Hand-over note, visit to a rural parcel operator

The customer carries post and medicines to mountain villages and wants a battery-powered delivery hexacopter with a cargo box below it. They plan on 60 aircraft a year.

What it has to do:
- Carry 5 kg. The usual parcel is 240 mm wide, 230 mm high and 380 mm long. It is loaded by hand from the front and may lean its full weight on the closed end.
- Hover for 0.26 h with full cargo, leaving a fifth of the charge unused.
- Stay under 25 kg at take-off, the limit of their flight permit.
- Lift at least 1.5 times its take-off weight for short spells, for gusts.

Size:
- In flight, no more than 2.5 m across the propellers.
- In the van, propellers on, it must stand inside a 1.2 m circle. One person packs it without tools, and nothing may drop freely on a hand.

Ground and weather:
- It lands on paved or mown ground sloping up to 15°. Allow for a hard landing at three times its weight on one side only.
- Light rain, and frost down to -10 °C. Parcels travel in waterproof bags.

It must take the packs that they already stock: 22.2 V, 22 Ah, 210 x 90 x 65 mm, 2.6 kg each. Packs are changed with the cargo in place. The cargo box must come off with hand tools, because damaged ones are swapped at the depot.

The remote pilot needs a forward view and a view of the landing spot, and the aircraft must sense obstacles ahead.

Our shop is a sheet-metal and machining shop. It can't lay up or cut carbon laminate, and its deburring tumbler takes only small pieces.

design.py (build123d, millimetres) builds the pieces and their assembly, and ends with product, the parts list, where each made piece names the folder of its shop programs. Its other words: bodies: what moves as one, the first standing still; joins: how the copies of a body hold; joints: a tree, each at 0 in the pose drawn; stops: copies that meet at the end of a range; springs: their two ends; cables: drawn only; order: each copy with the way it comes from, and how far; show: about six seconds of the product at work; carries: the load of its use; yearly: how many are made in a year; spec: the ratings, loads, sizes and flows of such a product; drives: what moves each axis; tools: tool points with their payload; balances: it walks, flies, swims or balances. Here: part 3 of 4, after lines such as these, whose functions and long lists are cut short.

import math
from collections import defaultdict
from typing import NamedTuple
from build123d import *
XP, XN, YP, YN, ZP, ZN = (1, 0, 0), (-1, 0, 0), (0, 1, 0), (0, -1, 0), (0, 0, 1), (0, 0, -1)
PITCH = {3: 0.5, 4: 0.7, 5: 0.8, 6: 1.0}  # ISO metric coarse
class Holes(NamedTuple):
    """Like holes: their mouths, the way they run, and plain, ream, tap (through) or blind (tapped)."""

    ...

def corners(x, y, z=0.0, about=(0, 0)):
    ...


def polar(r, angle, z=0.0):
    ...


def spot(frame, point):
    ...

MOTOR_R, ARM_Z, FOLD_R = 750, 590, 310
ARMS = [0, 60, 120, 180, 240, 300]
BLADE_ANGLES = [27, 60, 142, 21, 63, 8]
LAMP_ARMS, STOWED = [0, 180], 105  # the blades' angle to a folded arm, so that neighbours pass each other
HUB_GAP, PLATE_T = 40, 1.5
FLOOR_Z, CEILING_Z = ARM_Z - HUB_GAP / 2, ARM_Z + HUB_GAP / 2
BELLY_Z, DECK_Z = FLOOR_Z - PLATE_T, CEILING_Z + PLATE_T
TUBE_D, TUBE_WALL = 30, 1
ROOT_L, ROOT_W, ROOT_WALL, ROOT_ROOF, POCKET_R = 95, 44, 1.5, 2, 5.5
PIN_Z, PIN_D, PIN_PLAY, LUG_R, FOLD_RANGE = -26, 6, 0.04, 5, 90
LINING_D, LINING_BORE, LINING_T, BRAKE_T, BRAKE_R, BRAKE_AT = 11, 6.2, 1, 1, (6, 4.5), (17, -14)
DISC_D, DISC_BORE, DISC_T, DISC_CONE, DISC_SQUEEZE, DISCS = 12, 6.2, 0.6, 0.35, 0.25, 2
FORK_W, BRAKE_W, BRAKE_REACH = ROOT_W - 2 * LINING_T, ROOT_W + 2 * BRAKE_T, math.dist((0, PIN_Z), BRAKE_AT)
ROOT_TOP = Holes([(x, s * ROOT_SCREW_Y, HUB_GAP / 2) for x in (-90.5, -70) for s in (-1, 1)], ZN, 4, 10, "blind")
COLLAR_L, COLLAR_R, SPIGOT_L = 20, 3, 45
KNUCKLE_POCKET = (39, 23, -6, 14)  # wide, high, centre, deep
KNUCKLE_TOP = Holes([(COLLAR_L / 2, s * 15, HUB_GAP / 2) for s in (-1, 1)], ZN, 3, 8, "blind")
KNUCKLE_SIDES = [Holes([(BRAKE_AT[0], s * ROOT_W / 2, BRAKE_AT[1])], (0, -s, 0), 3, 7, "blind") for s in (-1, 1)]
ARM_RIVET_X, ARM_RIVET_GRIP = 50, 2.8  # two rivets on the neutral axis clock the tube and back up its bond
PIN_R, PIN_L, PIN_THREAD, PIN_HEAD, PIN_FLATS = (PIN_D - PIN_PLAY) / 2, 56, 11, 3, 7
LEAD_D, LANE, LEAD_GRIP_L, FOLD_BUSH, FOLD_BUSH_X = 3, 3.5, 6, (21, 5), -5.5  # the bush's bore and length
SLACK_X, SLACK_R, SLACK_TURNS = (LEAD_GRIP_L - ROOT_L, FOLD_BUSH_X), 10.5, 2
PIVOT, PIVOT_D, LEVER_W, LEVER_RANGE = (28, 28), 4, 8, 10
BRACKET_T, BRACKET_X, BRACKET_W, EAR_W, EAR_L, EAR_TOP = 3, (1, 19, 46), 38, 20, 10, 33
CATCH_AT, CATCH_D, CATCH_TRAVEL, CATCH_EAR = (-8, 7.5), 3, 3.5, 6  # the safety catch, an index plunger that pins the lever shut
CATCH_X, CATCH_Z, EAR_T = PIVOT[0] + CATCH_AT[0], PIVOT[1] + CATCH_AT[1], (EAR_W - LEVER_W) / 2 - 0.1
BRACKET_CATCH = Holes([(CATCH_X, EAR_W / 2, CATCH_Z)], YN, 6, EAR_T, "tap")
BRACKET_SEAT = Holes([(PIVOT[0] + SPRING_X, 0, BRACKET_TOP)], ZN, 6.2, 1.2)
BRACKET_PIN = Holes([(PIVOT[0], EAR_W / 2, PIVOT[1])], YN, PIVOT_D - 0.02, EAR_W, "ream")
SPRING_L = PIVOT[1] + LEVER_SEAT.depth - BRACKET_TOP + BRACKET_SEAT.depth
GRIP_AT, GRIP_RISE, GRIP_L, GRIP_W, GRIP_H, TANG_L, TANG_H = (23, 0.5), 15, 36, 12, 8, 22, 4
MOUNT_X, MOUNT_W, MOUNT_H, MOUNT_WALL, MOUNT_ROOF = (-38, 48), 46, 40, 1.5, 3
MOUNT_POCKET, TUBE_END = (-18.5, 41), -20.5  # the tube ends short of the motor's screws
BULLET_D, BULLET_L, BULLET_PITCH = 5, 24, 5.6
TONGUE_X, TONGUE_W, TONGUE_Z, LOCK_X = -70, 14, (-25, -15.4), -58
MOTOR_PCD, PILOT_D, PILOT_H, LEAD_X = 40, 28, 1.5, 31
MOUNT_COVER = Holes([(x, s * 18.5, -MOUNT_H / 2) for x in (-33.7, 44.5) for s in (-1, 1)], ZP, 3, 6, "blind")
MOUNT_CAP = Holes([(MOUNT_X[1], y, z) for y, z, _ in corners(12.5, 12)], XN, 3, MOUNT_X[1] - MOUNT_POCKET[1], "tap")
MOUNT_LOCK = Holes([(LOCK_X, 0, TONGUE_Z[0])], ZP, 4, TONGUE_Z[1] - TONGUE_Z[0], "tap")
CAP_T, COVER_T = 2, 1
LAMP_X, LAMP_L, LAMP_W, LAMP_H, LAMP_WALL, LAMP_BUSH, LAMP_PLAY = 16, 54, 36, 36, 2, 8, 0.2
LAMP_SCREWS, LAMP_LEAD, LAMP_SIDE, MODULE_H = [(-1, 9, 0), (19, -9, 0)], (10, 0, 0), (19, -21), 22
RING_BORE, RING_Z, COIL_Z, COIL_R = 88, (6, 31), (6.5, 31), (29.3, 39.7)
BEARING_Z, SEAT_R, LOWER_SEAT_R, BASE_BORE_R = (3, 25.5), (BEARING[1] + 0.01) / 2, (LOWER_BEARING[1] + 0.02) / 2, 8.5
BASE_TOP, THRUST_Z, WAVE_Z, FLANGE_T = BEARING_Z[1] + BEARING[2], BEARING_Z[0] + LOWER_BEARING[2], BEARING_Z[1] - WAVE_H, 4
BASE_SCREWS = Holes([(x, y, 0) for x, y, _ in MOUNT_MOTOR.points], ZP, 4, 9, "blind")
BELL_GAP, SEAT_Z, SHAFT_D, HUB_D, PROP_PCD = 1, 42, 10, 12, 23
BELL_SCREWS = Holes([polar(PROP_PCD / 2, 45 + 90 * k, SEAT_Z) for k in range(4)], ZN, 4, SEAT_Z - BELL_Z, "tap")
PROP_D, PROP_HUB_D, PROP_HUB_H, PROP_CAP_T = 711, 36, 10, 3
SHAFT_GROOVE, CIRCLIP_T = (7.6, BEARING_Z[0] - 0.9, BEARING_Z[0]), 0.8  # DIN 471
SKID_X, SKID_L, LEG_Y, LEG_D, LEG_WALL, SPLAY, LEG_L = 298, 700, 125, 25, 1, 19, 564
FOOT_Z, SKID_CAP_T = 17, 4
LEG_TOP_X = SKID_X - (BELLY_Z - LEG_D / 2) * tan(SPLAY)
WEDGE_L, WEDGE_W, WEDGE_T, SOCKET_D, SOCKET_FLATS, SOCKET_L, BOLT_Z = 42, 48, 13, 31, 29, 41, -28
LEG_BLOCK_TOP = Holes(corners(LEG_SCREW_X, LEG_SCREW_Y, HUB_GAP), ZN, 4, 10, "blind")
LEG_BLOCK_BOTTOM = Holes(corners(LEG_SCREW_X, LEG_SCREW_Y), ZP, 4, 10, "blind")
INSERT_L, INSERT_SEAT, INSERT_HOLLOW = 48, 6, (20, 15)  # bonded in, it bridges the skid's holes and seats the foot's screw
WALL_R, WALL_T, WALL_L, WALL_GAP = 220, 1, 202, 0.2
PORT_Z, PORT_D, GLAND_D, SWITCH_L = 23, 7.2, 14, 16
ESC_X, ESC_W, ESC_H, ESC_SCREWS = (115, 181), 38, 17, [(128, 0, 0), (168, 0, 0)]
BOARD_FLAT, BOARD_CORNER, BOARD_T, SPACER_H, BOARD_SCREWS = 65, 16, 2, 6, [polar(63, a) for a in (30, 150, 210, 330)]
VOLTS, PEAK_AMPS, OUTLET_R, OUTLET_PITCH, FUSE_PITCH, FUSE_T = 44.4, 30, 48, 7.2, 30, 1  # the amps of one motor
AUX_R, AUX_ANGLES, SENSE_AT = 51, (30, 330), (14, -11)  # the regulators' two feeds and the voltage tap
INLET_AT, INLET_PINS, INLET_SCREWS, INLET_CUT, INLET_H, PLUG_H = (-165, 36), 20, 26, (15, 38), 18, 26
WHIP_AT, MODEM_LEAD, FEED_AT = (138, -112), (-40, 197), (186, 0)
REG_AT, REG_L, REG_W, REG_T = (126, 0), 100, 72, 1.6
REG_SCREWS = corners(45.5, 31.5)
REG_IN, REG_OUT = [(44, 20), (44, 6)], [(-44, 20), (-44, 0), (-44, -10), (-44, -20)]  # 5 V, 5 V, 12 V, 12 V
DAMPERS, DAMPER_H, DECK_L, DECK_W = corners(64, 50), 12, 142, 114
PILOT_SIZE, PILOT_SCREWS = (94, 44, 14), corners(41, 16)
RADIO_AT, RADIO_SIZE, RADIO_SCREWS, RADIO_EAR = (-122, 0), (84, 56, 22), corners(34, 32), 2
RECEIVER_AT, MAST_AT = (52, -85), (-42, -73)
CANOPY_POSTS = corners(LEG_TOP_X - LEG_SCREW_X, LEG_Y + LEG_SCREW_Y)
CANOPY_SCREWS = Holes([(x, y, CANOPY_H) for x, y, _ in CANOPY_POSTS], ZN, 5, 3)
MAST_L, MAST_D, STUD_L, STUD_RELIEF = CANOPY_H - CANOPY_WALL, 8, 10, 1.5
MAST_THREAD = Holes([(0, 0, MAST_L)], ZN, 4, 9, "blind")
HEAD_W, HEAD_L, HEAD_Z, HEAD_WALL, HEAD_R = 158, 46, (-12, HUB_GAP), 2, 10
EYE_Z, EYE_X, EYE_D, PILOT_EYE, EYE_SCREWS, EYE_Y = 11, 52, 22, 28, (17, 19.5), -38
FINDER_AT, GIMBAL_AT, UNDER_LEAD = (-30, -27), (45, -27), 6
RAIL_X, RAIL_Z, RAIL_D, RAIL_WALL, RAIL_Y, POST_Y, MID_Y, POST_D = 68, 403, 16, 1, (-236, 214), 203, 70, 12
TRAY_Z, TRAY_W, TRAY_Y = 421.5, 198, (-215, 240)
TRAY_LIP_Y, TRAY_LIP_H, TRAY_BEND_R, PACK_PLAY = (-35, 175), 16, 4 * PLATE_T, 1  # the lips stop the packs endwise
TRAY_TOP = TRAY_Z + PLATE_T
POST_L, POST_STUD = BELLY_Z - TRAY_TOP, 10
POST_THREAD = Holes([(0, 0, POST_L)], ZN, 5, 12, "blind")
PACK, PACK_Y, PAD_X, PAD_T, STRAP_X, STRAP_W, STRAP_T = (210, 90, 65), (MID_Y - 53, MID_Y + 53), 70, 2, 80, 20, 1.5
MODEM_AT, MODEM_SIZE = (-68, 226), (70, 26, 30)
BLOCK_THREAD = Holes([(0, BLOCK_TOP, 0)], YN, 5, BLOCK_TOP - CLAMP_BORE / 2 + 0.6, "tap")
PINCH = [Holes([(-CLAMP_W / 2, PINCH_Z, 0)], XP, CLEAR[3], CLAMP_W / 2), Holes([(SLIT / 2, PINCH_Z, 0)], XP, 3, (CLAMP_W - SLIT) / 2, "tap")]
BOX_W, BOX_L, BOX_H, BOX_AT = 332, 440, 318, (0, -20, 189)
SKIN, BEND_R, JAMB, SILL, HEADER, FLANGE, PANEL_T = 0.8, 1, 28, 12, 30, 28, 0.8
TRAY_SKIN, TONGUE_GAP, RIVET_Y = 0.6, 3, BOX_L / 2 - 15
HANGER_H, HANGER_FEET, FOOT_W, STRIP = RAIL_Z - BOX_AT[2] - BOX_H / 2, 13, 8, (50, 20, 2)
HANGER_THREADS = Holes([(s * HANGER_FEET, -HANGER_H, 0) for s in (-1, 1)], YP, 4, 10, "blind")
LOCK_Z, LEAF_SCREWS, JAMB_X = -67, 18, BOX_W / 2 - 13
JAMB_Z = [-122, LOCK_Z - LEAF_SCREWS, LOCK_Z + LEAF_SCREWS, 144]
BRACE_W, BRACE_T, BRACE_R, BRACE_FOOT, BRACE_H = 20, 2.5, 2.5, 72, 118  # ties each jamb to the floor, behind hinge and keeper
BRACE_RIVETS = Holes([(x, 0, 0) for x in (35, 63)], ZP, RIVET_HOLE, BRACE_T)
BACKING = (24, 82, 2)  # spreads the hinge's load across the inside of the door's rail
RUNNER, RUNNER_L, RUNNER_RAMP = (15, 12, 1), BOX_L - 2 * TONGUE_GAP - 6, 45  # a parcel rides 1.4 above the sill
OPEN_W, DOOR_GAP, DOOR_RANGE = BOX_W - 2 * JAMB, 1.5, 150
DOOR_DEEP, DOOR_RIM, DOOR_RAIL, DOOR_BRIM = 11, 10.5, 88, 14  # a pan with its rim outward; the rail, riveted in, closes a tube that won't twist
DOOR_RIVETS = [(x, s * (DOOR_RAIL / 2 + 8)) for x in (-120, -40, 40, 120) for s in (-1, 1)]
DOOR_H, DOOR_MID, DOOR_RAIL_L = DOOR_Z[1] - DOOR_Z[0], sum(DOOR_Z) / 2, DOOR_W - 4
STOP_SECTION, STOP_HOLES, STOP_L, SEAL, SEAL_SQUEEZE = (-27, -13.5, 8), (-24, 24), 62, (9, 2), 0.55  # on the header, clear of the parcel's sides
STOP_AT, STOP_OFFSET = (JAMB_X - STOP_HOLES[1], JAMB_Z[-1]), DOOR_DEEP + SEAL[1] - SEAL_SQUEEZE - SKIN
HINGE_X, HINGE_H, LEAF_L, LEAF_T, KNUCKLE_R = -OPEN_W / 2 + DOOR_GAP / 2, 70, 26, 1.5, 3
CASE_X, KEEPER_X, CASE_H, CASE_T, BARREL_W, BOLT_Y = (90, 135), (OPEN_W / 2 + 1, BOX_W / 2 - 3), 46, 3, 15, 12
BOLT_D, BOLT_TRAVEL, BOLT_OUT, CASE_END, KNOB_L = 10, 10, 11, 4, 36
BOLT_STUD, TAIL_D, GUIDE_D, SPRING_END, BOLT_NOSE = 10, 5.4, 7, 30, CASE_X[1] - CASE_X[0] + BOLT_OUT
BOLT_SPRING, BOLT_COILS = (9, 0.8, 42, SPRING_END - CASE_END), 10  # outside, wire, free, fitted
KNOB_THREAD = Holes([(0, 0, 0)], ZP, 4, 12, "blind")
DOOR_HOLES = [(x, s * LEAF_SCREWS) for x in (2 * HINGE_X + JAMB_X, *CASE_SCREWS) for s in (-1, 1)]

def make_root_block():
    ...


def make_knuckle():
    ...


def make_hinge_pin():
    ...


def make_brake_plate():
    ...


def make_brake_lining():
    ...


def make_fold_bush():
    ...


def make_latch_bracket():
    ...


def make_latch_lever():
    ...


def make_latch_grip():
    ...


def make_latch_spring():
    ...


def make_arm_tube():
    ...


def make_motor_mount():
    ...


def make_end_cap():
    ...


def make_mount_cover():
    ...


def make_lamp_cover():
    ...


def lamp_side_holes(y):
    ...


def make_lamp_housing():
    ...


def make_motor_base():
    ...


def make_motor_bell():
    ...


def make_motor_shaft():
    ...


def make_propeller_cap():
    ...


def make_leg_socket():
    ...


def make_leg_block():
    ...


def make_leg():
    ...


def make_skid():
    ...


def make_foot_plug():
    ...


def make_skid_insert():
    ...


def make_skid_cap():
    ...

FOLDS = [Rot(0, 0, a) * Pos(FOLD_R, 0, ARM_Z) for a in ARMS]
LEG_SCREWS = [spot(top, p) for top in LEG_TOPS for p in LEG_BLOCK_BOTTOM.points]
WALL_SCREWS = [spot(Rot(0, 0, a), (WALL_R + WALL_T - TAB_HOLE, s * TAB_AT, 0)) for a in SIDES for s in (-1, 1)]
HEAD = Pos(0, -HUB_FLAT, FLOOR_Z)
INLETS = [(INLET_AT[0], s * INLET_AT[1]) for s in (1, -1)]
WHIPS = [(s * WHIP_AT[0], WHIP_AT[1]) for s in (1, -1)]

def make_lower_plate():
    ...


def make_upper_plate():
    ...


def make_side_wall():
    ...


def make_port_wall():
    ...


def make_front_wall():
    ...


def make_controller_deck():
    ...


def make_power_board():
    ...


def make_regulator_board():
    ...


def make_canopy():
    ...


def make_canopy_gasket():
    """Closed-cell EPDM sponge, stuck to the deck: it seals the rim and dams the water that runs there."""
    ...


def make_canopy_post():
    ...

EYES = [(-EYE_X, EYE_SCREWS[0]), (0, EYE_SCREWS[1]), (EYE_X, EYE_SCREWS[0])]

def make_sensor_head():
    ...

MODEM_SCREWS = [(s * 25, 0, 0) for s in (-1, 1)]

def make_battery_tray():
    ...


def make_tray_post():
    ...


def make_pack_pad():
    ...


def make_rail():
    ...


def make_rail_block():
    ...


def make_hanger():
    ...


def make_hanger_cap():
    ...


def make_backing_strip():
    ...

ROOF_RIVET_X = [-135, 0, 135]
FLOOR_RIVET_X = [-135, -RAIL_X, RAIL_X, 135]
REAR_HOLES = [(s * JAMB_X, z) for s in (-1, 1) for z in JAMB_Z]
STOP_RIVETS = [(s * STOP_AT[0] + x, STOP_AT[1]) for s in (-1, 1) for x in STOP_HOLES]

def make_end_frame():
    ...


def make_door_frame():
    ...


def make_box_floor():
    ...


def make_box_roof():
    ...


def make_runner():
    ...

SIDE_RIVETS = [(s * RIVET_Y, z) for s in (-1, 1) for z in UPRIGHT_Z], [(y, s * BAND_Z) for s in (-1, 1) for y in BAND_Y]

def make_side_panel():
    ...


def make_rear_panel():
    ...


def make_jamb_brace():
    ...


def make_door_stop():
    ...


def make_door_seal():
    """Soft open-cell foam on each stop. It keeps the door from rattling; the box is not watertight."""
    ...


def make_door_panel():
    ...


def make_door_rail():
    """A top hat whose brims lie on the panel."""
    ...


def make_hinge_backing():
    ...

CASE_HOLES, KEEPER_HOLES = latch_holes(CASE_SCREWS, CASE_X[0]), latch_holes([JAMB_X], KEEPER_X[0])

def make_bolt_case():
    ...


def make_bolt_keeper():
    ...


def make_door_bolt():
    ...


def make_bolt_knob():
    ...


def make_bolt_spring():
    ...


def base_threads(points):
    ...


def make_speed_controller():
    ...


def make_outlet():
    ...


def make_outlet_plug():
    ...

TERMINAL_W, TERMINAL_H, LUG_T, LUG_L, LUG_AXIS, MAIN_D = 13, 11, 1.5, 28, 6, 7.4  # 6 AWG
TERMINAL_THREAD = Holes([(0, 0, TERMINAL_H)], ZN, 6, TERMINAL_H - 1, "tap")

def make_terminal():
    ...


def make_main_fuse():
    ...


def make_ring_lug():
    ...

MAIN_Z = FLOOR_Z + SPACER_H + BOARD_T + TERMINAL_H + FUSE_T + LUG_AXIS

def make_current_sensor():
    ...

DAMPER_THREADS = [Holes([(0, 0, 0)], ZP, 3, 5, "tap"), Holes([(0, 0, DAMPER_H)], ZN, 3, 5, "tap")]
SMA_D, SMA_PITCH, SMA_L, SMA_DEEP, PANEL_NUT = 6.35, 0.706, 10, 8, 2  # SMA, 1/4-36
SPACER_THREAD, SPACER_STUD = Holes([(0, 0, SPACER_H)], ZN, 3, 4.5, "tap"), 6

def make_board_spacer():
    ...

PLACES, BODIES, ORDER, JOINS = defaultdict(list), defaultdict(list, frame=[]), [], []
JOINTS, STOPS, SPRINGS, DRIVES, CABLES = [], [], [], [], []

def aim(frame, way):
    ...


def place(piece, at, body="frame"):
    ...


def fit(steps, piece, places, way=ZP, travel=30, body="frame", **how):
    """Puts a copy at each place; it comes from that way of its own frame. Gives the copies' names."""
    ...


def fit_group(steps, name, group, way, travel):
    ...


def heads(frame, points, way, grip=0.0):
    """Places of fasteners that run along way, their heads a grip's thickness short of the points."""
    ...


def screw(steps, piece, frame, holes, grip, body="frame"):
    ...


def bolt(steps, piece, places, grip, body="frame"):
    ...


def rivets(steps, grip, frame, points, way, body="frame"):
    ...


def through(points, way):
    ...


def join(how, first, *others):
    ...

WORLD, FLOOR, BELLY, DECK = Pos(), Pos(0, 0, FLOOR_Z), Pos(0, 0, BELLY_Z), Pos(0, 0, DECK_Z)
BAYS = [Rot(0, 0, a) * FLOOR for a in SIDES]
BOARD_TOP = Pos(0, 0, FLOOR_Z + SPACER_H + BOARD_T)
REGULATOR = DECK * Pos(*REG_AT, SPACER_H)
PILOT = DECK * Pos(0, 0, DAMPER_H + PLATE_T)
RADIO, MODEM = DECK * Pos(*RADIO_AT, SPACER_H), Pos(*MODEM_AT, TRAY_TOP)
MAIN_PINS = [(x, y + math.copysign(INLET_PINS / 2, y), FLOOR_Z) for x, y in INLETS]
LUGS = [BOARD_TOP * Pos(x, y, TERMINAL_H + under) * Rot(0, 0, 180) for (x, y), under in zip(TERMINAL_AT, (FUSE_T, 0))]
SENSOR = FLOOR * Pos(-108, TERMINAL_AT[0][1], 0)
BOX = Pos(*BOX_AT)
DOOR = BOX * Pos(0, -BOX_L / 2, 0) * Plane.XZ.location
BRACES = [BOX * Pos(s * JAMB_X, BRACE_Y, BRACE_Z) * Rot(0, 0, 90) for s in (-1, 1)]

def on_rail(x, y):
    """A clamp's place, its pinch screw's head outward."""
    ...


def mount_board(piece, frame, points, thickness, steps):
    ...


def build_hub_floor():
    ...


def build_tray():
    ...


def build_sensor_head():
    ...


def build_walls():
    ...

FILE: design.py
def build_deck():
    pilot, steps = [], []
    fit(pilot, "Controller deck", PILOT * Pos(0, 0, -PLATE_T))
    fit(pilot, "Flight controller", PILOT)
    screw(pilot, "Button screw M3x6", PILOT, base_threads(PILOT_SCREWS), PLATE_T)
    plate = fit(steps, "Upper plate", Pos(0, 0, CEILING_Z))
    join("snap", plate, fit(steps, "Plate grommet", Pos(*FEED_AT, CEILING_Z), travel=6), *fit(steps, "Small grommet", [Pos(*at, CEILING_Z) for at in WHIPS]))
    fit(steps, "Damper", [DECK * Pos(*p) for p in DAMPERS])
    screw(steps, "Button screw M3x6", DECK, base_threads(DAMPERS), PLATE_T)
    fit_group(steps, "flight controller", pilot, ZP, 30)
    screw(steps, "Button screw M3x6", PILOT, through(DAMPERS, ZN), 0)
    mount_board("Regulator board", REGULATOR, REG_SCREWS, REG_T, steps)
    mount_board("Video radio", RADIO, RADIO_SCREWS, RADIO_EAR, steps)
    join("glue", plate, fit(steps, "Receiver", DECK * Pos(*RECEIVER_AT)))
    fit(steps, "Canopy post", DECK * Pos(*MAST_AT))
    fit(steps, "Lock nut M4", Pos(*MAST_AT, CEILING_Z) * Rot(180, 0, 0))
    fit(steps, "Satellite receiver", DECK * Pos(*MAST_AT, MAST_L))
    fit_group(ORDER, "upper deck", steps, ZP, 40)
    for fold in FOLDS:
        screw(ORDER, "Button screw M4x10", fold, ROOT_TOP, PLATE_T)
    free = [(x, y, 0) for x, y, _ in LEG_SCREWS if all(math.dist((x, y, 0), p) > 1 for p in CANOPY_POSTS)]
    screw(ORDER, "Button screw M4x10", DECK, through(free, ZN), 0)
    fit(ORDER, "Canopy post", [DECK * Pos(*p) for p in CANOPY_POSTS])
    screw(ORDER, "Button screw M3x6", DECK, through(WALL_SCREWS, ZN), 0)
    join("glue", plate, fit(ORDER, "Canopy gasket", DECK, travel=150))


def mount_frame(k):
    return FOLDS[k] * Pos(MOTOR_R - FOLD_R, 0, 0)


def rotor_frame(k):
    return mount_frame(k) * Pos(0, 0, MOUNT_H / 2) * Rot(0, 0, BLADE_ANGLES[k] - ARMS[k])


def build_motor(k, arm, rotor):
    fixed, turning = mount_frame(k) * Pos(0, 0, MOUNT_H / 2), rotor_frame(k)
    spinner, steps = [], []
    bell = fit(spinner, "Motor bell", turning, body=rotor)
    join("press", bell, shaft := fit(spinner, "Motor shaft", turning, travel=45, body=rotor))
    join("glue", bell, ring := fit(spinner, "Magnet ring", turning, ZN, body=rotor))
    # The rotor is balanced to G2.5 with epoxy putty, which is not drawn
    fit(spinner, "Upper outer ring", fixed * Pos(0, 0, BEARING_Z[1]), ZN, 35, arm)
    spinner[-1]["put"].append(upper := place("Upper inner ring", turning * Pos(0, 0, BEARING_Z[1]), rotor))
    base = fit(steps, "Motor base", fixed, body=arm)
    join("glue", base, core := fit(steps, "Stator core", fixed, body=arm))
    steps[-1]["put"].append(place("Stator winding", fixed, arm))
    fit(steps, "Wave spring", fixed * Pos(0, 0, WAVE_Z), travel=12, body=arm)
    fit_group(steps, rotor, spinner, ZP, 40)
    join("glue", base, fit(steps, "Lower outer ring", fixed * Pos(0, 0, BEARING_Z[0]), ZN, 15, arm))
    steps[-1]["put"].append(lower := place("Lower inner ring", turning * Pos(0, 0, BEARING_Z[0]), rotor))
    join("press", shaft, upper, lower)
    join("snap", shaft, fit(steps, "Retaining ring", turning * Pos(0, 0, BEARING_Z[0] - CIRCLIP_T), ZN, 10, rotor))
    JOINTS.append({"name": rotor, "type": "hinge", "on": arm, "moves": rotor, "at": spot(fixed, (0, 0, 0)), "axis": ZP if k % 2 else ZN})
    DRIVES.append({"joint": rotor, "by": [core, ring], "rated": 2.0, "peak": 2.8, "speed": 3500 * 6, "brake": False})
    return steps


def build_hinge(fold, arm):
    """The pin turns with the arm, so its nut stays as set."""
    for s, hole in zip((-1, 1), KNUCKLE_SIDES):
        steps, at = [], fold * Plane((0, s * ROOT_W / 2, PIN_Z), x_dir=(BRAKE_AT[0], 0, BRAKE_AT[1] - PIN_Z), z_dir=(0, s, 0)).location
        join("glue", fit(steps, "Brake plate", at, body=arm), fit(steps, "Brake lining", at * Pos(0, 0, -LINING_T), ZN, 5, arm))
        fit_group(ORDER, f"brake {len(PLACES['Brake plate'])}", steps, aim(at, ZP), 10)
        screw(ORDER, "Button screw M3x6", fold, hole, BRAKE_T, arm)
    pin = heads(fold, [(0, BRAKE_W / 2, PIN_Z)], YP)[0]
    fit(ORDER, "Hinge pin", pin, ZN, PIN_L + 2, arm)
    for i in range(DISCS):
        fit(ORDER, "Disc spring", pin * Pos(0, 0, BRAKE_W + i * DISC_T), travel=14, body=arm)
    fit(ORDER, "Lock nut M6", pin * Pos(0, 0, BRAKE_W + DISCS * DISC_T + DISC_CONE - DISC_SQUEEZE), travel=12, body=arm)


def build_arm(k):
    n, fold, at = k + 1, FOLDS[k], mount_frame(k)
    arm, rotor, lever, catch = f"arm {n}", f"rotor {n}", f"lever {n}", f"catch {n}"
    steps, cover = [], at * Pos(0, 0, -MOUNT_H / 2 - COVER_T)
    mount = fit(steps, "Motor mount", at, body=arm)
    join("glue", mount, fit(steps, "Lead bush", at * Pos(LEAD_X, 0, MOUNT_H / 2 - MOUNT_ROOF), ZN, 45, arm))
    tube = fit(steps, "Arm tube", fold * Pos(COLLAR_L, 0, 0), XN, 85, arm)
    screw(steps, "Button screw M4x12", at, MOUNT_LOCK, 0, arm)
    join("glue", tube, mount, knuckle := fit(steps, "Knuckle", fold, XN, 55, arm))
    for s in (-1, 1):
        rivets(steps, ARM_RIVET_GRIP, fold, [(ARM_RIVET_X, s * TUBE_D / 2, 0)], (0, -s, 0), arm)
    join("press", knuckle, fit(steps, "Lead grip", fold * Pos(KNUCKLE_POCKET[3], 0, 0), XN, 25, arm))
    fit_group(steps, f"motor {n}", build_motor(k, arm, rotor), ZP, 20)
    screw(steps, "Cap screw M4x10", at * Pos(0, 0, MOUNT_H / 2), BASE_SCREWS, MOUNT_ROOF, arm)
    fit(steps, "Phase connector", [at * Pos(0, j * BULLET_PITCH, 0) for j in (-1, 0, 1)], ZN, body=arm)
    fit(steps, "End cap", at * Pos(MOUNT_X[1], 0, 0) * Plane.YZ.location, body=arm)
    screw(steps, "Black screw M3x8", at, MOUNT_CAP, CAP_T, arm)
    if ARMS[k] in LAMP_ARMS:
        lamp, housing = [], cover * Pos(LAMP_X, 0, 0)
        fit(lamp, "Lamp cover", cover, body=arm)
        fit(lamp, "Lamp housing", housing, ZN, body=arm)
        screw(lamp, "Tapping screw 2.9x9.5", housing, through(LAMP_SCREWS, ZN), COVER_T, arm)
        fit(lamp, "Navigation lamp", housing, ZN, body=arm)
        for side in lamp_side_holes(LAMP_W / 2):
            screw(lamp, "Black screw M3x6", housing, side, 0, arm)
        fit_group(steps, f"lamp {n}", lamp, ZN, 20)
    else:
        fit(steps, "Mount cover", cover, ZN, body=arm)
    screw(steps, "Button screw M3x6", at, MOUNT_COVER, COVER_T, arm)
    fit_group(ORDER, arm, steps, aim(fold, XP), 30)
    build_hinge(fold, arm)

    steps, pivot = [], fold * Pos(PIVOT[0], 0, PIVOT[1])
    bracket = fit(steps, "Latch bracket", fold, body=arm)
    seat = fold * Pos(*BRACKET_SEAT.points[0]) * Pos(0, 0, -BRACKET_SEAT.depth)
    spring = fit(steps, "Latch spring", seat, body=arm)
    hook = fit(steps, "Latch lever", pivot, body=lever)
    join("press", bracket, fit(steps, "Latch pivot", heads(fold, BRACKET_PIN.points, YP)[0], ZN, 20, arm))
    join("glue", hook, fit(steps, "Latch grip", pivot * Pos(GRIP_AT[0], 0, GRIP_AT[1]) * Rot(0, -GRIP_RISE, 0), XP, body=lever))
    fit_group(ORDER, f"latch {n}", steps, ZP, 25)
    screw(ORDER, "Cap screw M3x10", fold, KNUCKLE_TOP, BRACKET_T, arm)
    ear = heads(fold, BRACKET_CATCH.points, YN)[0]
    barrel = fit(ORDER, "Catch body", ear, travel=12, body=arm)
    ORDER[-1]["put"].append(plunger := place("Catch pin", ear, catch))

    root, across = f"Root block-{n}", (ARMS[k] + STOWED - BLADE_ANGLES[k]) * (1 if k % 2 else -1) % 180
    # The hook holds the arm only when spread; released, it sinks against its brake and hangs on its stop
    JOINTS.append({"name": f"fold {n}", "type": "hinge", "on": "frame", "moves": arm, "at": spot(fold, (0, 0, PIN_Z)), "axis": aim(fold, YP),
                   "range": [0, FOLD_RANGE], "after": {catch: CATCH_TRAVEL, f"latch {n}": LEVER_RANGE, rotor: across}, "holds_by": [hook, root]})
    JOINTS.append({"name": f"latch {n}", "type": "hinge", "on": arm, "moves": lever, "at": spot(pivot, (0, 0, 0)), "axis": aim(fold, YP),
                   "range": [0, LEVER_RANGE], "after": {catch: CATCH_TRAVEL}})
    JOINTS.append({"name": catch, "type": "slide", "on": arm, "moves": catch, "at": spot(ear, (0, 0, 0)), "axis": aim(fold, YP),
                   "range": [0, CATCH_TRAVEL], "holds_by": [plunger, barrel]})
    STOPS.extend([{"joint": catch, "at": end, "between": [plunger, barrel]} for end in (0, CATCH_TRAVEL)])
    STOPS.extend([{"joint": f"fold {n}", "at": end, "between": [knuckle, root]} for end in (0, FOLD_RANGE)])
    STOPS.extend([{"joint": f"latch {n}", "at": end, "between": [hook, on]} for end, on in ((0, root), (LEVER_RANGE, bracket))])
    SPRINGS.append({"copy": spring, "from": [arm, spot(seat, (0, 0, 0))], "to": [lever, spot(seat, (0, 0, SPRING_L))]})


def build_skid(a):
    steps, at = [], Rot(0, 0, a) * Pos(SKID_X, 0, LEG_D / 2) * Rot(0, -SPLAY, 0)
    skid = fit(steps, "Skid", at)
    feet = [at * Pos(0, s * LEG_Y, 0) for s in (-1, 1)]
    plugs = fit(steps, "Foot plug", feet)
    inserts = [foot * Plane((0, 0, 0), x_dir=ZP, z_dir=way).location for foot, way in zip(feet, (YN, YP))]
    join("glue", skid, *fit(steps, "Skid insert", inserts, travel=SKID_L / 2 - LEG_Y + INSERT_L))
    fit(steps, "Cap screw M5x16", [foot * Pos(0, 0, INSERT_SEAT) * Rot(180, 0, 0) for foot in feet], travel=45)
    for plug, leg in zip(plugs, fit(steps, "Leg", [foot * Pos(0, 0, FOOT_Z) for foot in feet])):
        join("glue", leg, plug)
    join("glue", skid, *fit(steps, "Skid cap", [heads(at, [(0, s * (SKID_L / 2 - SKID_CAP_T), 0)], (0, -s, 0))[0] for s in (-1, 1)]))
    fit_group(ORDER, f"skid {a}", steps, aim(at, ZN), 45)
    for s in (-1, 1):
        top = Rot(0, 0, a) * Pos(LEG_TOP_X, s * LEG_Y, BELLY_Z) * Rot(0, -SPLAY, 0)
        bolt(ORDER, "Cap screw M4x35", heads(top, [(0, s * SOCKET_FLATS / 2, BOLT_Z)], (0, -s, 0)), SOCKET_FLATS)

def build_door(frame):
    steps, latch = [], []
    hinge = BOX * Pos(HINGE_X, -BOX_L / 2 - KNUCKLE_R, LOCK_Z)
    at = DOOR * Pos(CASE_X[0], LOCK_Z, 0)
    bore = at * Pos(0, 0, BOLT_Y) * Rot(0, 90, 0)
    housing = fit(latch, "Bolt case", at, body="door")
    spring = fit(latch, "Bolt spring", bore * Pos(0, 0, CASE_END), travel=45, body="door")
    bar = fit(latch, "Door bolt", bore, travel=60, body="bolt")
    knob = fit(latch, "Bolt knob", bore * Rot(180, 0, 0), body="bolt")
    fit(steps, "Door rail", DOOR * Pos(0, LOCK_Z, 0) * Rot(180, 0, 0), body="door")
    leaf = fit(steps, "Hinge leaf", hinge, YN, body="door")
    steps[-1]["put"].append(jamb_leaf := place("Hinge jamb leaf", hinge))
    fit(steps, "Hinge backing", DOOR * Pos(DOOR_HOLES[0][0], LOCK_Z, -SKIN - BACKING[2]), ZN, body="door")
    bolt(steps, "Button screw M3x10", heads(DOOR, [(x, z + LOCK_Z, LEAF_T) for x, z in DOOR_HOLES[:2]], ZN), LEAF_T + SKIN + BACKING[2], "door")
    fit_group(steps, "door bolt", latch, YN, 20)
    bolt(steps, "Cap screw M3x10", heads(at, CASE_HOLES.points, ZN), SKIN + CASE_T, "door")
    panel = fit(steps, "Door panel", DOOR * Pos(0, DOOR_MID, -DOOR_DEEP), ZN, body="door")
    rivets(steps, SKIN + TRAY_SKIN, DOOR, [(x, z + LOCK_Z, -DOOR_DEEP) for x, z in DOOR_RIVETS], ZP, "door")
    fit_group(frame, "door", steps, YN, 30)
    fit(frame, "Jamb brace", BRACES, XP, 40)
    bolt(frame, "Button screw M3x10", heads(DOOR, [(-JAMB_X, z, LEAF_T) for z in JAMB_Z[1:3]], ZN), LEAF_T + SKIN + BRACE_T)
    keeper_at = DOOR * Pos(KEEPER_X[0], LOCK_Z, 0)
    keeper = fit(frame, "Bolt keeper", keeper_at, XP)
    bolt(frame, "Cap screw M3x12", heads(keeper_at, KEEPER_HOLES.points, ZN), CASE_T + SKIN + BRACE_T)
    JOINTS.append({"name": "door", "type": "hinge", "on": "frame", "moves": "door", "at": spot(hinge, (0, 0, 0)), "axis": ZN, "range": [0, DOOR_RANGE],
                   "after": {"bolt": BOLT_TRAVEL}, "holds_by": [bar, keeper]})
    JOINTS.append({"name": "bolt", "type": "slide", "on": "door", "moves": "bolt", "at": spot(bore, (0, 0, 0)), "axis": XN, "range": [0, BOLT_TRAVEL]})
    STOPS.extend([{"joint": "door", "at": 0, "between": [panel, "Door seal-1"]}, {"joint": "door", "at": DOOR_RANGE, "between": [leaf, jamb_leaf]},
                  {"joint": "bolt", "at": 0, "between": [knob, housing]}, {"joint": "bolt", "at": BOLT_TRAVEL, "between": [bar, housing]}])
    SPRINGS.append({"copy": spring, "from": ["door", spot(bore, (0, 0, CASE_END))], "to": ["bolt", spot(bore, (0, 0, CASE_END + BOLT_SPRING[3]))]})


def build_door_frame(front):
    steps = []
    fit(steps, "Door frame", front)
    for s in (-1, 1):
        at = front * Pos(s * STOP_AT[0], STOP_AT[1], SKIN) * Rot(0, 0, 90)
        stop = fit(steps, "Door stop", at, travel=40)
        join("glue", stop, fit(steps, "Door seal", at * Pos(STOP_SECTION[0] + SEAL[0] / 2, 0, STOP_OFFSET - SEAL[1]), path=[(0, -2, 0), (0, 0, -20), (0, 40, 0)]))
    rivets(steps, 2 * SKIN, front, [(x, z, 0) for x, z in STOP_RIVETS], ZP)
    build_door(steps)
    return steps


def build_box():
    steps, w, h = [], BOX_W / 2, BOX_H / 2
    rear, front = [BOX * Rot(0, 0, a) * Pos(0, BOX_L / 2, 0) * Plane.XZ.location for a in (0, 180)]
    floor, roof = BOX * Pos(0, 0, SKIN - h), BOX * Pos(0, 0, h - SKIN) * Rot(0, 180, 0)
    fit(steps, "End frame", rear)
    fit(steps, "Rear panel", rear * Pos(0, 0, SKIN), travel=40)
    rivets(steps, SKIN + PANEL_T, rear, [(x, z, 0) for x, z in REAR_HOLES], ZP)
    fit(steps, "Box floor", floor, YN, 40)
    lid = []
    join("glue", fit(lid, "Box roof", roof), *fit(lid, "Backing strip", [roof * Pos(*p) for p in corners(RAIL_X, RIVET_Y, TRAY_SKIN)]))
    fit_group(steps, "roof", lid, YN, 40)
    sides = [BOX * Rot(0, 0, a) * Pos(w - SKIN, 0, 0) * Plane.YZ.location for a in (0, 180)]
    for side in sides:
        fit(steps, "Side panel", side * Pos(0, 0, -PANEL_T), path=[(0, -BOX_L, 0)])
    fit(steps, "Runner", [floor * Pos(s * RAIL_X, 0, TRAY_SKIN) for s in (-1, 1)], YN, BOX_L)
    fit_group(steps, "door frame", build_door_frame(front), YN, BRACE_FOOT + 10)
    rivets(steps, SKIN + TRAY_SKIN + RUNNER[2], BOX, corners(RAIL_X, RIVET_Y, -h), ZP)
    rivets(steps, TRAY_SKIN + RUNNER[2], floor, corners(RAIL_X, RIVET_Y / 3), ZP)
    rivets(steps, SKIN + TRAY_SKIN, BOX, corners(FLOOR_RIVET_X[-1], RIVET_Y, -h), ZP)
    for at in BRACES:
        rivets(steps, TRAY_SKIN + BRACE_T, at * Pos(0, 0, -TRAY_SKIN), BRACE_RIVETS.points, ZP)
    rivets(steps, SKIN + TRAY_SKIN, BOX, [(x, s * RIVET_Y, h) for x in ROOF_RIVET_X for s in (-1, 1)], ZN)
    for side in sides:
        rivets(steps, SKIN + PANEL_T, side, [(y, z, SKIN) for y, z in SIDE_RIVETS[0]], ZN)
        rivets(steps, TRAY_SKIN + PANEL_T, side, [(y, z, TRAY_SKIN) for y, z in SIDE_RIVETS[1]], ZN)
    hangers = [on_rail(x, y) for x, y, _ in corners(RAIL_X, RIVET_Y, about=BOX_AT[:2])]
    fit(steps, "Hanger", hangers, YP)
    for at in hangers:
        fit(steps, "Button screw M4x12", heads(at, HANGER_THREADS.points, YP, SKIN + TRAY_SKIN + STRIP[2]), travel=BOX_H + 20)
    return steps


def finish_off():
    for n, (y, inlet) in enumerate(zip(PACK_Y[::-1], INLETS), 1):
        pack = fit(ORDER, "Battery pack", Pos(0, y, TRAY_TOP + PAD_T), path=[(0, 0, TRAY_LIP_H), (0, -y, 0), (400, 0, 0)])
        for strap in fit(ORDER, "Pack strap", [Pos(s * STRAP_X, y, TRAY_Z) for s in (-1, 1)], in_place="tied"):
            join("tie", strap, pack, "Battery tray-1")
        # Plugged in by hand and held by its sprung contacts
        join("press", f"Pack socket-{n}", fit(ORDER, "Pack plug", BELLY * Pos(*inlet), path=[(0, 0, -12), (-300, 0, 0)]))
    fit(ORDER, "Canopy", DECK, travel=150)
    screw(ORDER, "Thumb screw M4x8", DECK, CANOPY_SCREWS, 0)
    for k in range(6):
        at, rotor = rotor_frame(k), f"rotor {k + 1}"
        fit(ORDER, "Propeller anticlockwise" if k % 2 else "Propeller clockwise", at * Pos(0, 0, SEAT_Z), body=rotor)
        fit(ORDER, "Propeller cap", at * Pos(0, 0, SEAT_Z + PROP_HUB_H), body=rotor)
        screw(ORDER, "Cap screw M4x20", at, BELL_SCREWS, PROP_HUB_H + PROP_CAP_T, rotor)


build_hub_floor()
build_walls()
build_tray()
build_deck()
build_sensor_head()
for index in range(6):
    build_arm(index)
for heading in (0, 180):
    build_skid(heading)
finish_off()


# ================================================================ Wiring
PHASE_LANES = [(-LANE, -LANE), (LANE, LANE), (LANE, -LANE)]  # in the grips, whose fourth hole takes the lamp's two leads


def bends(d, route):
    """Marks along straight runs between these corners, bent at 3.3 diameters."""
    route = [Vector(*p) for p in route]
    ways = [(b - a).normalized() for a, b in zip(route, route[1:])]
    marks = [(route[0], ways[0])]
    for corner, before, after in zip(route[1:], ways, ways[1:]):
        r, half = 3.3 * d, math.radians(before.get_angle(after)) / 2
        middle = corner + (after - before).normalized() * r * (1 / math.cos(half) - 1) if half > 0.5 else None
        marks += [(corner - before * r * math.tan(half), before), *[(middle, (before + after).normalized())] * (half > 0.5), (corner + after * r * math.tan(half), after)]
    return marks + [(route[-1], ways[-1])]


def lay(d, colour, marks, arm=None):
    marks = [m for m, last in zip(marks, [None] + marks) if not last or (m[0] - last[0]).length > 1]
    body = lambda p: "frame" if arm is None or p.dot(Vector(polar(1, ARMS[arm]))) < FOLD_R else f"arm {arm + 1}"
    CABLES.append({"d": d, "finish": colour + " rubber", "through": [[body(p), [round(v, 2) for v in p], [round(v, 3) for v in way]] for p, way in marks]})


def cable(d, colour, route, arm=None):
    lay(d, colour, bends(d, route), arm)


def slack(fold, lane, marks=16):
    """A lead's loose coil in the root block, which swells from its lane and returns to it."""

    def point(t):
        r = math.hypot(*lane) + (SLACK_R - math.hypot(*lane)) * math.sin(math.pi * t) ** 2
        y, z, _ = polar(r, math.degrees(math.atan2(lane[1], lane[0])) + 360 * SLACK_TURNS * t * t * (3 - 2 * t))
        return Vector(spot(fold, (SLACK_X[0] + t * (SLACK_X[1] - SLACK_X[0]), y, z)))

    return [(point(i / marks), (point(i / marks + 0.001) - point(i / marks - 0.001)).normalized()) for i in range(1, marks)]


def along(frame, *points):
    return [spot(frame, p) for p in points]


def over(start, z, end):
    """Up from the start, across at a height and down onto the end."""
    return [start, (*start[:2], z), (*end[:2], z), end]


def wire_arm(k):
    bay, fold, mount = BAYS[k], FOLDS[k], mount_frame(k)

    def through_fold(d, colour, lane, inboard, entry, outboard):
        before = inboard + along(fold, (entry, *lane), (SLACK_X[0], *lane))
        after = along(fold, (SLACK_X[1], *lane), (KNUCKLE_POCKET[3], *lane), (2 * SPIGOT_L, *lane)) + outboard
        lay(d, colour, bends(d, before) + slack(fold, lane) + bends(d, after), k)

    for j, lane, colour in zip((-1, 0, 1), PHASE_LANES, ("black", "red", "yellow")):
        x, y = 199 + 4 * j, j * BULLET_PITCH
        through_fold(LEAD_D, colour, lane, along(bay, (ESC_X[1], 6 * j, 9), (x, 6 * j, 9), (x, j - 57, HUB_GAP / 2 + lane[1])), 4 * j - 109,
                     along(mount, (TONGUE_X, *lane), (TUBE_END, y, 0), (-BULLET_L / 2, y, 0)))
        cable(LEAD_D, colour, along(mount, (BULLET_L / 2, y, 0), (LEAD_X, 3.4 * j, 0), (LEAD_X, 3.4 * j, MOUNT_H / 2 + COIL_Z[0])), k)
    if ARMS[k] in LAMP_ARMS:
        x, lamp_top = LAMP_X + LAMP_LEAD[0], -MOUNT_H / 2 - COVER_T - LAMP_H + MODULE_H
        for y, colour in ((-LEAD_D / 4, "black"), (LEAD_D / 4, "white")):
            through_fold(LEAD_D / 2, colour, (y - LANE, LANE), along(bay, (ESC_X[1], y - 13, 9), (191.5 + y, y - 13, 9), (191.5 + y, -60, HUB_GAP / 2 + LANE)), y - 118,
                         along(mount, (-250, y - 9, 3), (-150, y - 9, -5), (TONGUE_X, y, -8), (x, y, -8), (x, y, lamp_top)))
    for s, out, across, colour in ((1, 93.5, 100, "red"), (-1, 99, 105, "black")):
        y, z = s * OUTLET_PITCH / 2, SPACER_H + BOARD_T + 4.1
        cable(4, colour, along(Rot(0, 0, ARMS[k]) * FLOOR, (OUTLET_R + 29, y, z), (out, y, z)) + along(bay, (across, y, z), (ESC_X[0], y, z)))
    header = spot(PILOT, (37, (7.5, 12.5, 2.5, -2.5, -12.5, -7.5)[k], PILOT_SIZE[2] + 4))
    cable(2, "grey", along(bay, (ESC_X[0], 12, 10)) + over(spot(bay, (107, 12, 10)), 662 + 2.5 * (k % 3), header))


def wire_supply():
    for lug, pin, colour in zip(LUGS, MAIN_PINS, ("red", "black")):
        barrel = spot(lug, (LUG_L, 0, LUG_AXIS))
        cable(MAIN_D, colour, [pin, (*pin[:2], barrel[2]), (-124, *barrel[1:]), barrel])
    x, y = INLET_AT[0], INLET_AT[1] - INLET_PINS / 2
    cable(MAIN_D, "red", over((x, y, FLOOR_Z), MAIN_Z, (x, -y, FLOOR_Z)))
    plug, end = BELLY_Z - INLET_H - PLUG_H, -PACK[0] / 2
    for s, colour in ((1, "red"), (-1, "black")):
        near, far = s * INLET_PINS / 2 - INLET_AT[1], s * INLET_PINS / 2 + INLET_AT[1]
        cable(MAIN_D, colour, [(end, near + 30, 468), (x, near, 468), (x, near, plug)])
        cable(MAIN_D, colour, [(end, 94 + 7 * s, 465 + 5 * s), (x, far, 465 + 5 * s), (x, far, plug)])
    for a, inlet, y in zip(AUX_ANGLES, REG_IN, (2, -2)):
        cable(2.5, "red", [*over(spot(BOARD_TOP, polar(AUX_R, a)), 597, (FEED_AT[0], y, 0))[:3], *over((FEED_AT[0], y, 0), 638, spot(REGULATOR, (*inlet, REG_T)))[1:]])
    top = PILOT_SIZE[2]
    tap = spot(BOARD_TOP, (*SENSE_AT, 0))
    cable(2, "white", [tap, (*tap[:2], 603)] + over((12, -40, 603), 650, spot(PILOT, (15, -16, top))))
    loads = along(PILOT, (22, 12, top), (22, 0, top)) + along(RADIO, (36, 20, RADIO_SIZE[2]))
    for outlet, load, z in zip(REG_OUT, loads, (655, 658, 672)):
        cable(2.5, "red", over(spot(REGULATOR, (*outlet, REG_T)), z, load))
    cable(2.5, "red", over(spot(REGULATOR, (*REG_OUT[3], REG_T)), 675, spot(RADIO, (36, -20, RADIO_SIZE[2]))))


def wire_signals():
    top, radio_top, receiver_top = PILOT_SIZE[2], RADIO_SIZE[2], DECK_Z + 12
    for i, (x, _) in enumerate(EYES):
        dx, z = 2.6 * (i - 1), PORT_Z + 1.5
        start = along(HEAD, (x, EYE_Y + 10, EYE_Z), (x, -18, EYE_Z), (dx, -6, z)) if x else along(HEAD, (0, EYE_Y + 10, EYE_Z + 5), (0, -20, EYE_Z + 5), (0, -8, z))
        end = spot(PILOT, (math.copysign(30, x), -19, top)) if x else spot(RADIO, (18, -22, radio_top))
        cable(2, "black", start + over((dx, -150, FLOOR_Z + z), 648, end))
    for (x, y), dx, end in ((FINDER_AT, -1.5, spot(PILOT, (-38, -16, top))), (GIMBAL_AT, 1.5, spot(RADIO, (6, -22, radio_top)))):
        y, z = y + UNDER_LEAD, PORT_Z - 1.5
        cable(2, "black", along(HEAD, (x, y, HEAD_Z[0]), (x, y, 4), (dx, -6, z)) + over((dx, -140, FLOOR_Z + z), 652, end))
    for a, z, y in ((210, 657, -14), (30, 680, 14)):
        bay = Rot(0, 0, a) * FLOOR
        cable(2, "grey", along(bay, (WALL_R - 8, 0, PORT_Z)) + over(spot(bay, (150, 0, PORT_Z)), z, spot(RADIO, (-37, y, radio_top))))
    for (x, y), dx, z in zip(WHIPS, (8, -8), (634, 642)):
        cable(1.5, "grey", over((x, y, BELLY_Z + 4), z, (RECEIVER_AT[0] + dx, RECEIVER_AT[1] - 4, receiver_top)))
    for dx, colour in ((-1.4, "black"), (0, "red"), (1.4, "white")):
        cable(1.2, colour, over((RECEIVER_AT[0] + dx, RECEIVER_AT[1] + 5, receiver_top), 650, spot(PILOT, (22 + dx, -14, top))))
    cable(2.5, "black", [(MAST_AT[0] - 14, MAST_AT[1], DECK_Z + MAST_L), (MAST_AT[0] - 14, MAST_AT[1], 660), spot(PILOT, (-33, -10, 35)), spot(PILOT, (-33, -10, top))])
    cable(2, "grey", over(spot(RADIO, (36, 0, radio_top)), 650, spot(PILOT, (-42, 0, top))))
    cable(2, "grey", [(0, WALL_R - SWITCH_L, FLOOR_Z + PORT_Z)] + over((0, 150, FLOOR_Z + PORT_Z), 650, spot(PILOT, (-33, 16, top))))
    cable(2, "grey", [spot(SENSOR, (0, 11, 24))] + over((SENSOR.position.X, 48, FLOOR_Z + 24), 654, spot(PILOT, (-42, 10, top))))
    x, y = MODEM_LEAD
    cable(3, "black", [spot(MODEM, (26, 0, MODEM_SIZE[2])), spot(MODEM, (26, 0, 60)), (x, y, 540), (x, y, 598)] + over((-12, 140, 598), 652, spot(RADIO, (20, 22, radio_top))))


for index in range(6):
    wire_arm(index)
wire_supply()
wire_signals()

# ================================================================ Parts list
BLACK, SILVER, WHITE, STEEL = "black anodised", "aluminium", "white paint", "stainless steel"
A6061, A7075, A5052, S303 = "aluminium 6061-T6", "aluminium 7075-T6", "aluminium 5052-H32", "stainless steel 303"
CARBON = ("carbon fibre", "#1c1e21 plastic")  # bought to drawing, ready cut and drilled; the plates have a skin of glass cloth


def threads(*sets):
    return [{"male": False, "d": h.d, "pitch": PITCH[h.d], "from": p, "to": tuple(Vector(*p) + Vector(h.way) * h.depth)} for h in sets for p in h.points]


def stud(d, z0, z1, pitch=None):
    return [{"male": True, "d": d, "pitch": pitch or PITCH[d], "from": (0, 0, z0), "to": (0, 0, z1)}]


MADE = {
    "Lower plate": CARBON, "Upper plate": CARBON, "Controller deck": CARBON, "Battery tray": (A7075, BLACK),
    "Side wall": (A5052, WHITE), "Port wall": (A5052, WHITE), "Front wall": (A5052, WHITE),
    "Root block": (A6061, SILVER), "Knuckle": (A6061, SILVER), "Hinge pin": (S303, STEEL),
    "Brake plate": ("stainless steel 304", STEEL), "Brake lining": ("phenolic laminate", "brown plastic"), "Fold bush": ("PA12", "black plastic"),
    "Latch bracket": (A7075, SILVER), "Latch lever": (A7075, SILVER), "Latch grip": ("PA12", "#b01e2e plastic"), "Latch spring": ("stainless steel 304", STEEL),
    "Arm tube": CARBON, "Motor mount": (A6061, SILVER), "End cap": (A5052, SILVER), "Mount cover": (A5052, BLACK), "Lamp cover": (A5052, BLACK),
    "Lamp housing": ("PA12", "white plastic"), "Sensor head": ("PA12", "black plastic"),
    "Motor base": (A6061, BLACK), "Motor bell": (A6061, BLACK), "Motor shaft": (S303, STEEL), "Propeller cap": (A6061, SILVER),
    "Leg socket": (A6061, BLACK), "Leg": (A7075, BLACK), "Skid": (A7075, BLACK), "Foot plug": (A6061, SILVER), "Skid cap": (A6061, SILVER),
    "Skid insert": (A6061, SILVER), "Leg block": (A6061, BLACK),
    "Canopy": ("ASA", "white plastic"), "Canopy gasket": ("foam", "black foam"), "Canopy post": (A7075, BLACK),
    "Power board": ("FR4", "green"), "Regulator board": ("FR4", "green"),
    "Tray post": (A6061, BLACK), "Pack pad": ("rubber EPDM", "black rubber"), "Rail": (A6061, BLACK), "Rail block": (A6061, BLACK), "Hanger": (A6061, SILVER),
    "Hanger cap": (A6061, SILVER), "End frame": (A5052, WHITE), "Door frame": (A5052, WHITE), "Box floor": (A5052, WHITE), "Box roof": (A5052, WHITE), "Door stop": (A5052, WHITE),
    "Runner": ("aluminium 6063-T6", SILVER), "Backing strip": (A5052, SILVER), "Jamb brace": (A5052, SILVER), "Hinge backing": (A5052, SILVER),
    "Side panel": ("PC", "white plastic"), "Rear panel": ("PC", "white plastic"), "Door panel": (A5052, "#c9ced3 paint"), "Door rail": (A5052, "#c9ced3 paint"),
    "Door seal": ("foam", "grey foam"), "Bolt case": (A6061, SILVER), "Bolt keeper": (A6061, SILVER), "Door bolt": (S303, STEEL),
    "Bolt knob": ("acetal (POM)", "black plastic"), "Bolt spring": ("stainless steel 304", STEEL),
}
MADE_THREADS = {
    "Tray post": stud(5, -STUD_RELIEF, -POST_STUD) + threads(POST_THREAD), "Rail block": threads(BLOCK_THREAD, PINCH[1]),
    "Canopy post": stud(4, -STUD_RELIEF, -STUD_L) + threads(MAST_THREAD), "Door bolt": stud(4, -STUD_RELIEF, -BOLT_STUD), "Bolt knob": threads(KNOB_THREAD),
    "Hinge pin": stud(PIN_D, PIN_L - PIN_THREAD, PIN_L), "Leg block": threads(LEG_BLOCK_TOP, LEG_BLOCK_BOTTOM),
}
MOTOR_KIT, STOP_HINGE = "frameless outrunner motor 8318, 100 rpm/V, 12S, 24 slots, 28 magnets", f"stainless butt hinge 70 x 52 with {DOOR_RANGE} degree stop"
PLUNGER = f"index plunger M6 with rest position, pin {CATCH_D} x {CATCH_TRAVEL}"
UNITS = {  # what it is sold as, material, finish, grams, threads
    "Stator core": (MOTOR_KIT, "steel", "dark grey paint", 165, []),
    "Stator winding": (MOTOR_KIT, "copper", "copper", 100, []),
    "Magnet ring": (MOTOR_KIT, "steel", "#26282b paint", 150, []),
    "Wave spring": ("wave spring 22 x 16 x 0.3 for bearing preload, 2.8 free, 50 N at 1.5", "spring steel", "blackened steel", 0.4, []),
    "Disc spring": ("disc spring 12 x 6.2 x 0.6, stainless", "spring steel", STEEL, 0.4, []),
    "Catch body": (PLUNGER, STEEL, STEEL, 2, stud(BRACKET_CATCH.d, 0, 0.2 - EAR_T)),
    "Catch pin": (PLUNGER, STEEL, STEEL, 3, []),
    "Lead grip": ("slit sealing insert 26.5 x 6 with four 3 mm holes, for a 25 mm bore", "rubber", "black rubber", 3, []),
    "Retaining ring": ("retaining ring DIN 471 8 x 0.8", "spring steel", "blackened steel", 0.4, []),
    "Propeller clockwise": ("carbon propeller 28 x 9.2 inch, clockwise", "carbon fibre", "#1c1e21 plastic", 95, []),
    "Propeller anticlockwise": ("carbon propeller 28 x 9.2 inch, anticlockwise", "carbon fibre", "#1c1e21 plastic", 95, []),
    "Speed controller": ("brushless speed controller 12S 60 A with 12 V lamp output", "aluminium", "black paint", 74, threads(base_threads(ESC_SCREWS))),
    "Battery pack": ("lithium polymer pack 6S 22.2 V 22 Ah 25C with protection board and thermistor", "plastic", "#e6e8e6 plastic", 2600, []),
    "Pack strap": ("hook-and-loop battery strap 20 x 400", "fabric", "grey fabric", 7, []),
    "Pack socket": ("anti-spark socket QS10, 180 A steady and 300 A peak, in a panel flange with M3 brass inserts", "PA6", "black plastic", 35,
                    threads(Holes([(0, s * INLET_SCREWS, 0) for s in (-1, 1)], ZN, 3, 4))),
    "Pack plug": ("anti-spark cable plug QS10, 180 A steady and 300 A peak", "PA6", "black plastic", 35, []),
    "Outlet": ("board socket XT60PW-F, 60 A", "PA6", "yellow plastic", 4, []),
    "Outlet plug": ("cable plug XT60-M, 60 A", "PA6", "yellow plastic", 4, []),
    "Main terminal": ("press-fit board terminal M6 with 25 pins, 250 A", "brass", "tin", 13, threads(TERMINAL_THREAD)),
    "Main fuse": ("bolt-down fuse BF1, 200 A 58 V, M6", "copper", "tin", 5, []),
    "Ring lug": ("ring lug M6, 6 AWG", "copper", "tin", 7, []),
    "Current sensor": ("Hall ring current sensor 200 A, 5 V", "plastic", "blue plastic", 14, []),
    "Flight controller": ("flight controller with triple inertial unit, voltage and current inputs and CAN on its carrier, 5 V 3 W", "aluminium", "dark grey paint", 75,
                          threads(base_threads(PILOT_SCREWS))),
    "Satellite receiver": ("GNSS receiver with compass, 5 V, M4 stud", "plastic", "black plastic", 40, stud(4, 0, -7)),
    "Video radio": ("video and telemetry radio with camera ports and fan, 12 V 12 W", "aluminium", "black paint", 110, []),
    "Receiver": ("2.4 GHz control receiver, 5 V", "plastic", "black plastic", 12, []),
    "Modem": ("LTE modem with rod antenna, 12 V 3 W", "plastic", "black plastic", 55, threads(base_threads(MODEM_SCREWS))),
    "Antenna jack": ("SMA bulkhead jack", "brass", "gold", 3, stud(SMA_D, 0, SMA_L, SMA_PITCH)),
    "Antenna nut": ("panel nut 1/4-36", "brass", "gold", 0.4, [{**stud(SMA_D, 0, PANEL_NUT, SMA_PITCH)[0], "male": False}]),
    "Dipole antenna": ("2.4 GHz elbow dipole, SMA", "plastic", "black plastic", 12, [{**stud(SMA_D, 0, SMA_DEEP, SMA_PITCH)[0], "male": False}]),
    "Whip antenna": ("2.4 GHz whip antenna on adhesive foot", "plastic", "black plastic", 4, []),
    "Pilot camera": ("FPV camera 28 x 28, 12 V 1 W", "aluminium", SILVER, 22, []),
    "Obstacle camera": ("time-of-flight obstacle camera with its own processor and CAN output, 5 V 1 W", "plastic", "black plastic", 14, []),
    "Range finder": ("lidar range finder 12 m, 5 V", "plastic", "black plastic", 10, []),
    "Landing camera": ("ball camera, 12 V 2 W", "plastic", "dark grey plastic", 55, []),
    "Navigation lamp": ("LED navigation lamp 12 V 2 W with M3 brass inserts", "PC", "grey plastic", 20, threads(*lamp_side_holes(LAMP_W / 2 - LAMP_WALL - LAMP_PLAY))),
    "Damper": ("vibration mount 10 x 12, M3 female both ends", "steel", "black rubber", 2, threads(*DAMPER_THREADS)),
    "Plate grommet": ("grommet 10 x 14 x 1.5", "rubber", "black rubber", 0.8, []),
    "Small grommet": ("grommet 3 x 7 x 1.5", "rubber", "black rubber", 0.3, []),
    "Rail plug": ("ribbed tube insert 16 x 1", "HDPE", "black plastic", 1.2, []),
    "Lead bush": ("flanged cable bush 13 x 3", "PA6", "black plastic", 0.2, []),
    "Phase connector": ("3.5 mm bullet plug and socket in their sleeve, 60 A", "brass", "black rubber", 2, []),
    "Wall grommet": ("grommet 10 x 14 x 1", "rubber", "black rubber", 0.8, []),
    "Board spacer": ("hexagon spacer M3 x 6, male-female", "brass", "nickel", 1.3, stud(3, 0, -SPACER_STUD) + threads(SPACER_THREAD)),
    "Thumb screw M4x8": ("knurled thumb screw DIN 464 M4 x 8 with locking patch", "aluminium", SILVER, 3, stud(4, 0, -8)),
    "Safety switch": ("push button with lamp, 7 mm, 5 V", "plastic", "red plastic", 3, stud(7, 0, 5, 0.75)),
    "Switch nut": ("panel nut M7 x 0.75", "brass", "nickel", 0.8, [{**stud(7, 0, PANEL_NUT, 0.75)[0], "male": False}]),
    "Hinge leaf": (STOP_HINGE, "stainless steel", "steel", 26, []),
    "Hinge jamb leaf": (STOP_HINGE, "stainless steel", "steel", 28, []),
}
STANDARD = {"Upper outer ring": "BEARING 6900", "Upper inner ring": "BEARING 6900", "Lower outer ring": "BEARING 698", "Lower inner ring": "BEARING 698",
            "Latch pivot": f"ISO2338 {PIVOT_D}x{EAR_W}", "Clinch nut": "CLINCH M3"}
STEEL_RIVETS = ("3x2.5", "3x2.8")  # these go through carbon, which would corrode aluminium ones
FASTENERS = {"Button screw": "ISO7380", "Cap screw": "ISO4762", "Black screw": "ISO4762", "Tapping screw": "TAPPING", "Lock nut": "ISO10511", "Rivet": "RIVET"}


def listed(name):
    if name in MADE:
        entry = {"folder": name.lower().replace(" ", "_"), "material": MADE[name][0], "finish": MADE[name][1]}
        return {**entry, "threads": MADE_THREADS[name]} if name in MADE_THREADS else entry
    if name in UNITS:
        entry = {k: v for k, v in zip(("bought", "material", "finish", "grams", "threads"), UNITS[name]) if v}
        return {**entry, "flexible": True} if name in ("Retaining ring", "Wave spring", "Disc spring") else entry
    if name in STANDARD:
        return {"bought": STANDARD[name]}
    kind, _, size = name.rpartition(" ")
    soft = kind == "Rivet" and size not in STEEL_RIVETS
    finish = "blackened steel" if kind == "Black screw" else SILVER if soft else STEEL
    return {"bought": f"{FASTENERS[kind]} {size}", "finish": finish, "material": A5052 if soft else "stainless steel 304"}


def copies(name, part):
    return [at * part for at in PLACES[name]]


if __name__ == "__main__":
    assembly = Compound(children=[
        *copies("Lower plate", make_lower_plate()),  # Lower plate
        *copies("Leg socket", make_leg_socket()),  # Leg socket
        *copies("Leg block", make_leg_block()),  # Leg block
        *copies("Root block", make_root_block()),  # Root block
        *copies("Fold bush", make_fold_bush()),  # Fold bush
        *copies("Power board", make_power_board()),  # Power board
        *copies("Battery tray", make_battery_tray()),  # Battery tray
        *copies("Rail block", make_rail_block()),  # Rail block
        *copies("Tray post", make_tray_post()),  # Tray post
        *copies("Pack pad", make_pack_pad()),  # Pack pad
        *copies("Port wall", make_port_wall()),  # Port wall
        *copies("Side wall", make_side_wall()),  # Side wall
        *copies("Front wall", make_front_wall()),  # Front wall
        *copies("Controller deck", make_controller_deck()),  # Controller deck
        *copies("Upper plate", make_upper_plate()),  # Upper plate
        *copies("Regulator board", make_regulator_board()),  # Regulator board
        *copies("Canopy post", make_canopy_post()),  # Canopy post
        *copies("Sensor head", make_sensor_head()),  # Sensor head
        *copies("Motor mount", make_motor_mount()),  # Motor mount
        *copies("Arm tube", make_arm_tube()),  # Arm tube
        *copies("Knuckle", make_knuckle()),  # Knuckle
        *copies("Motor bell", make_motor_bell()),  # Motor bell
        *copies("Motor shaft", make_motor_shaft()),  # Motor shaft
        *copies("Motor base", make_motor_base()),  # Motor base
        *copies("End cap", make_end_cap()),  # End cap
        *copies("Lamp cover", make_lamp_cover()),  # Lamp cover
        *copies("Lamp housing", make_lamp_housing()),  # Lamp housing
        *copies("Hinge pin", make_hinge_pin()),  # Hinge pin
        *copies("Brake plate", make_brake_plate()),  # Brake plate
        *copies("Brake lining", make_brake_lining()),  # Brake lining
        *copies("Latch bracket", make_latch_bracket()),  # Latch bracket
        *copies("Latch spring", make_latch_spring()),  # Latch spring
        *copies("Latch lever", make_latch_lever()),  # Latch lever
        *copies("Latch grip", make_latch_grip()),  # Latch grip
        *copies("Mount cover", make_mount_cover()),  # Mount cover
        *copies("Skid", make_skid()),  # Skid
        *copies("Foot plug", make_foot_plug()),  # Foot plug
        *copies("Skid insert", make_skid_insert()),  # Skid insert
        *copies("Leg", make_leg()),  # Leg
        *copies("Skid cap", make_skid_cap()),  # Skid cap
        *copies("End frame", make_end_frame()),  # End frame
        *copies("Door frame", make_door_frame()),  # Door frame
        *copies("Rear panel", make_rear_panel()),  # Rear panel
        *copies("Box floor", make_box_floor()),  # Box floor
        *copies("Box roof", make_box_roof()),  # Box roof
        *copies("Side panel", make_side_panel()),  # Side panel
        *copies("Runner", make_runner()),  # Runner
        *copies("Door stop", make_door_stop()),  # Door stop
        *copies("Door seal", make_door_seal()),  # Door seal
        *copies("Hanger", make_hanger()),  # Hanger
        *copies("Hanger cap", make_hanger_cap()),  # Hanger cap
        *copies("Backing strip", make_backing_strip()),  # Backing strip
        *copies("Jamb brace", make_jamb_brace()),  # Jamb brace
        *copies("Hinge backing", make_hinge_backing()),  # Hinge backing
        *copies("Bolt case", make_bolt_case()),  # Bolt case
        *copies("Bolt spring", make_bolt_spring()),  # Bolt spring
        *copies("Door bolt", make_door_bolt()),  # Door bolt
        *copies("Bolt knob", make_bolt_knob()),  # Bolt knob
        *copies("Door rail", make_door_rail()),  # Door rail
        *copies("Door panel", make_door_panel()),  # Door panel
        *copies("Bolt keeper", make_bolt_keeper()),  # Bolt keeper
        *copies("Rail", make_rail()),  # Rail
        *copies("Canopy", make_canopy()),  # Canopy
        *copies("Canopy gasket", make_canopy_gasket()),  # Canopy gasket
        *copies("Propeller cap", make_propeller_cap()),  # Propeller cap
        *copies("Speed controller", make_speed_controller()),  # Speed controller
        *copies("Board spacer", make_board_spacer()),  # Board spacer
        *copies("Main terminal", make_terminal()),  # Main terminal
        *copies("Outlet", make_outlet()),  # Outlet

        *copies("Outlet plug", make_outlet_plug()),  # Outlet plug
        *copies("Main fuse", make_main_fuse()),  # Main fuse
        *copies("Ring lug", make_ring_lug()),  # Ring lug
        *copies("Current sensor", make_current_sensor()),  # Current sensor
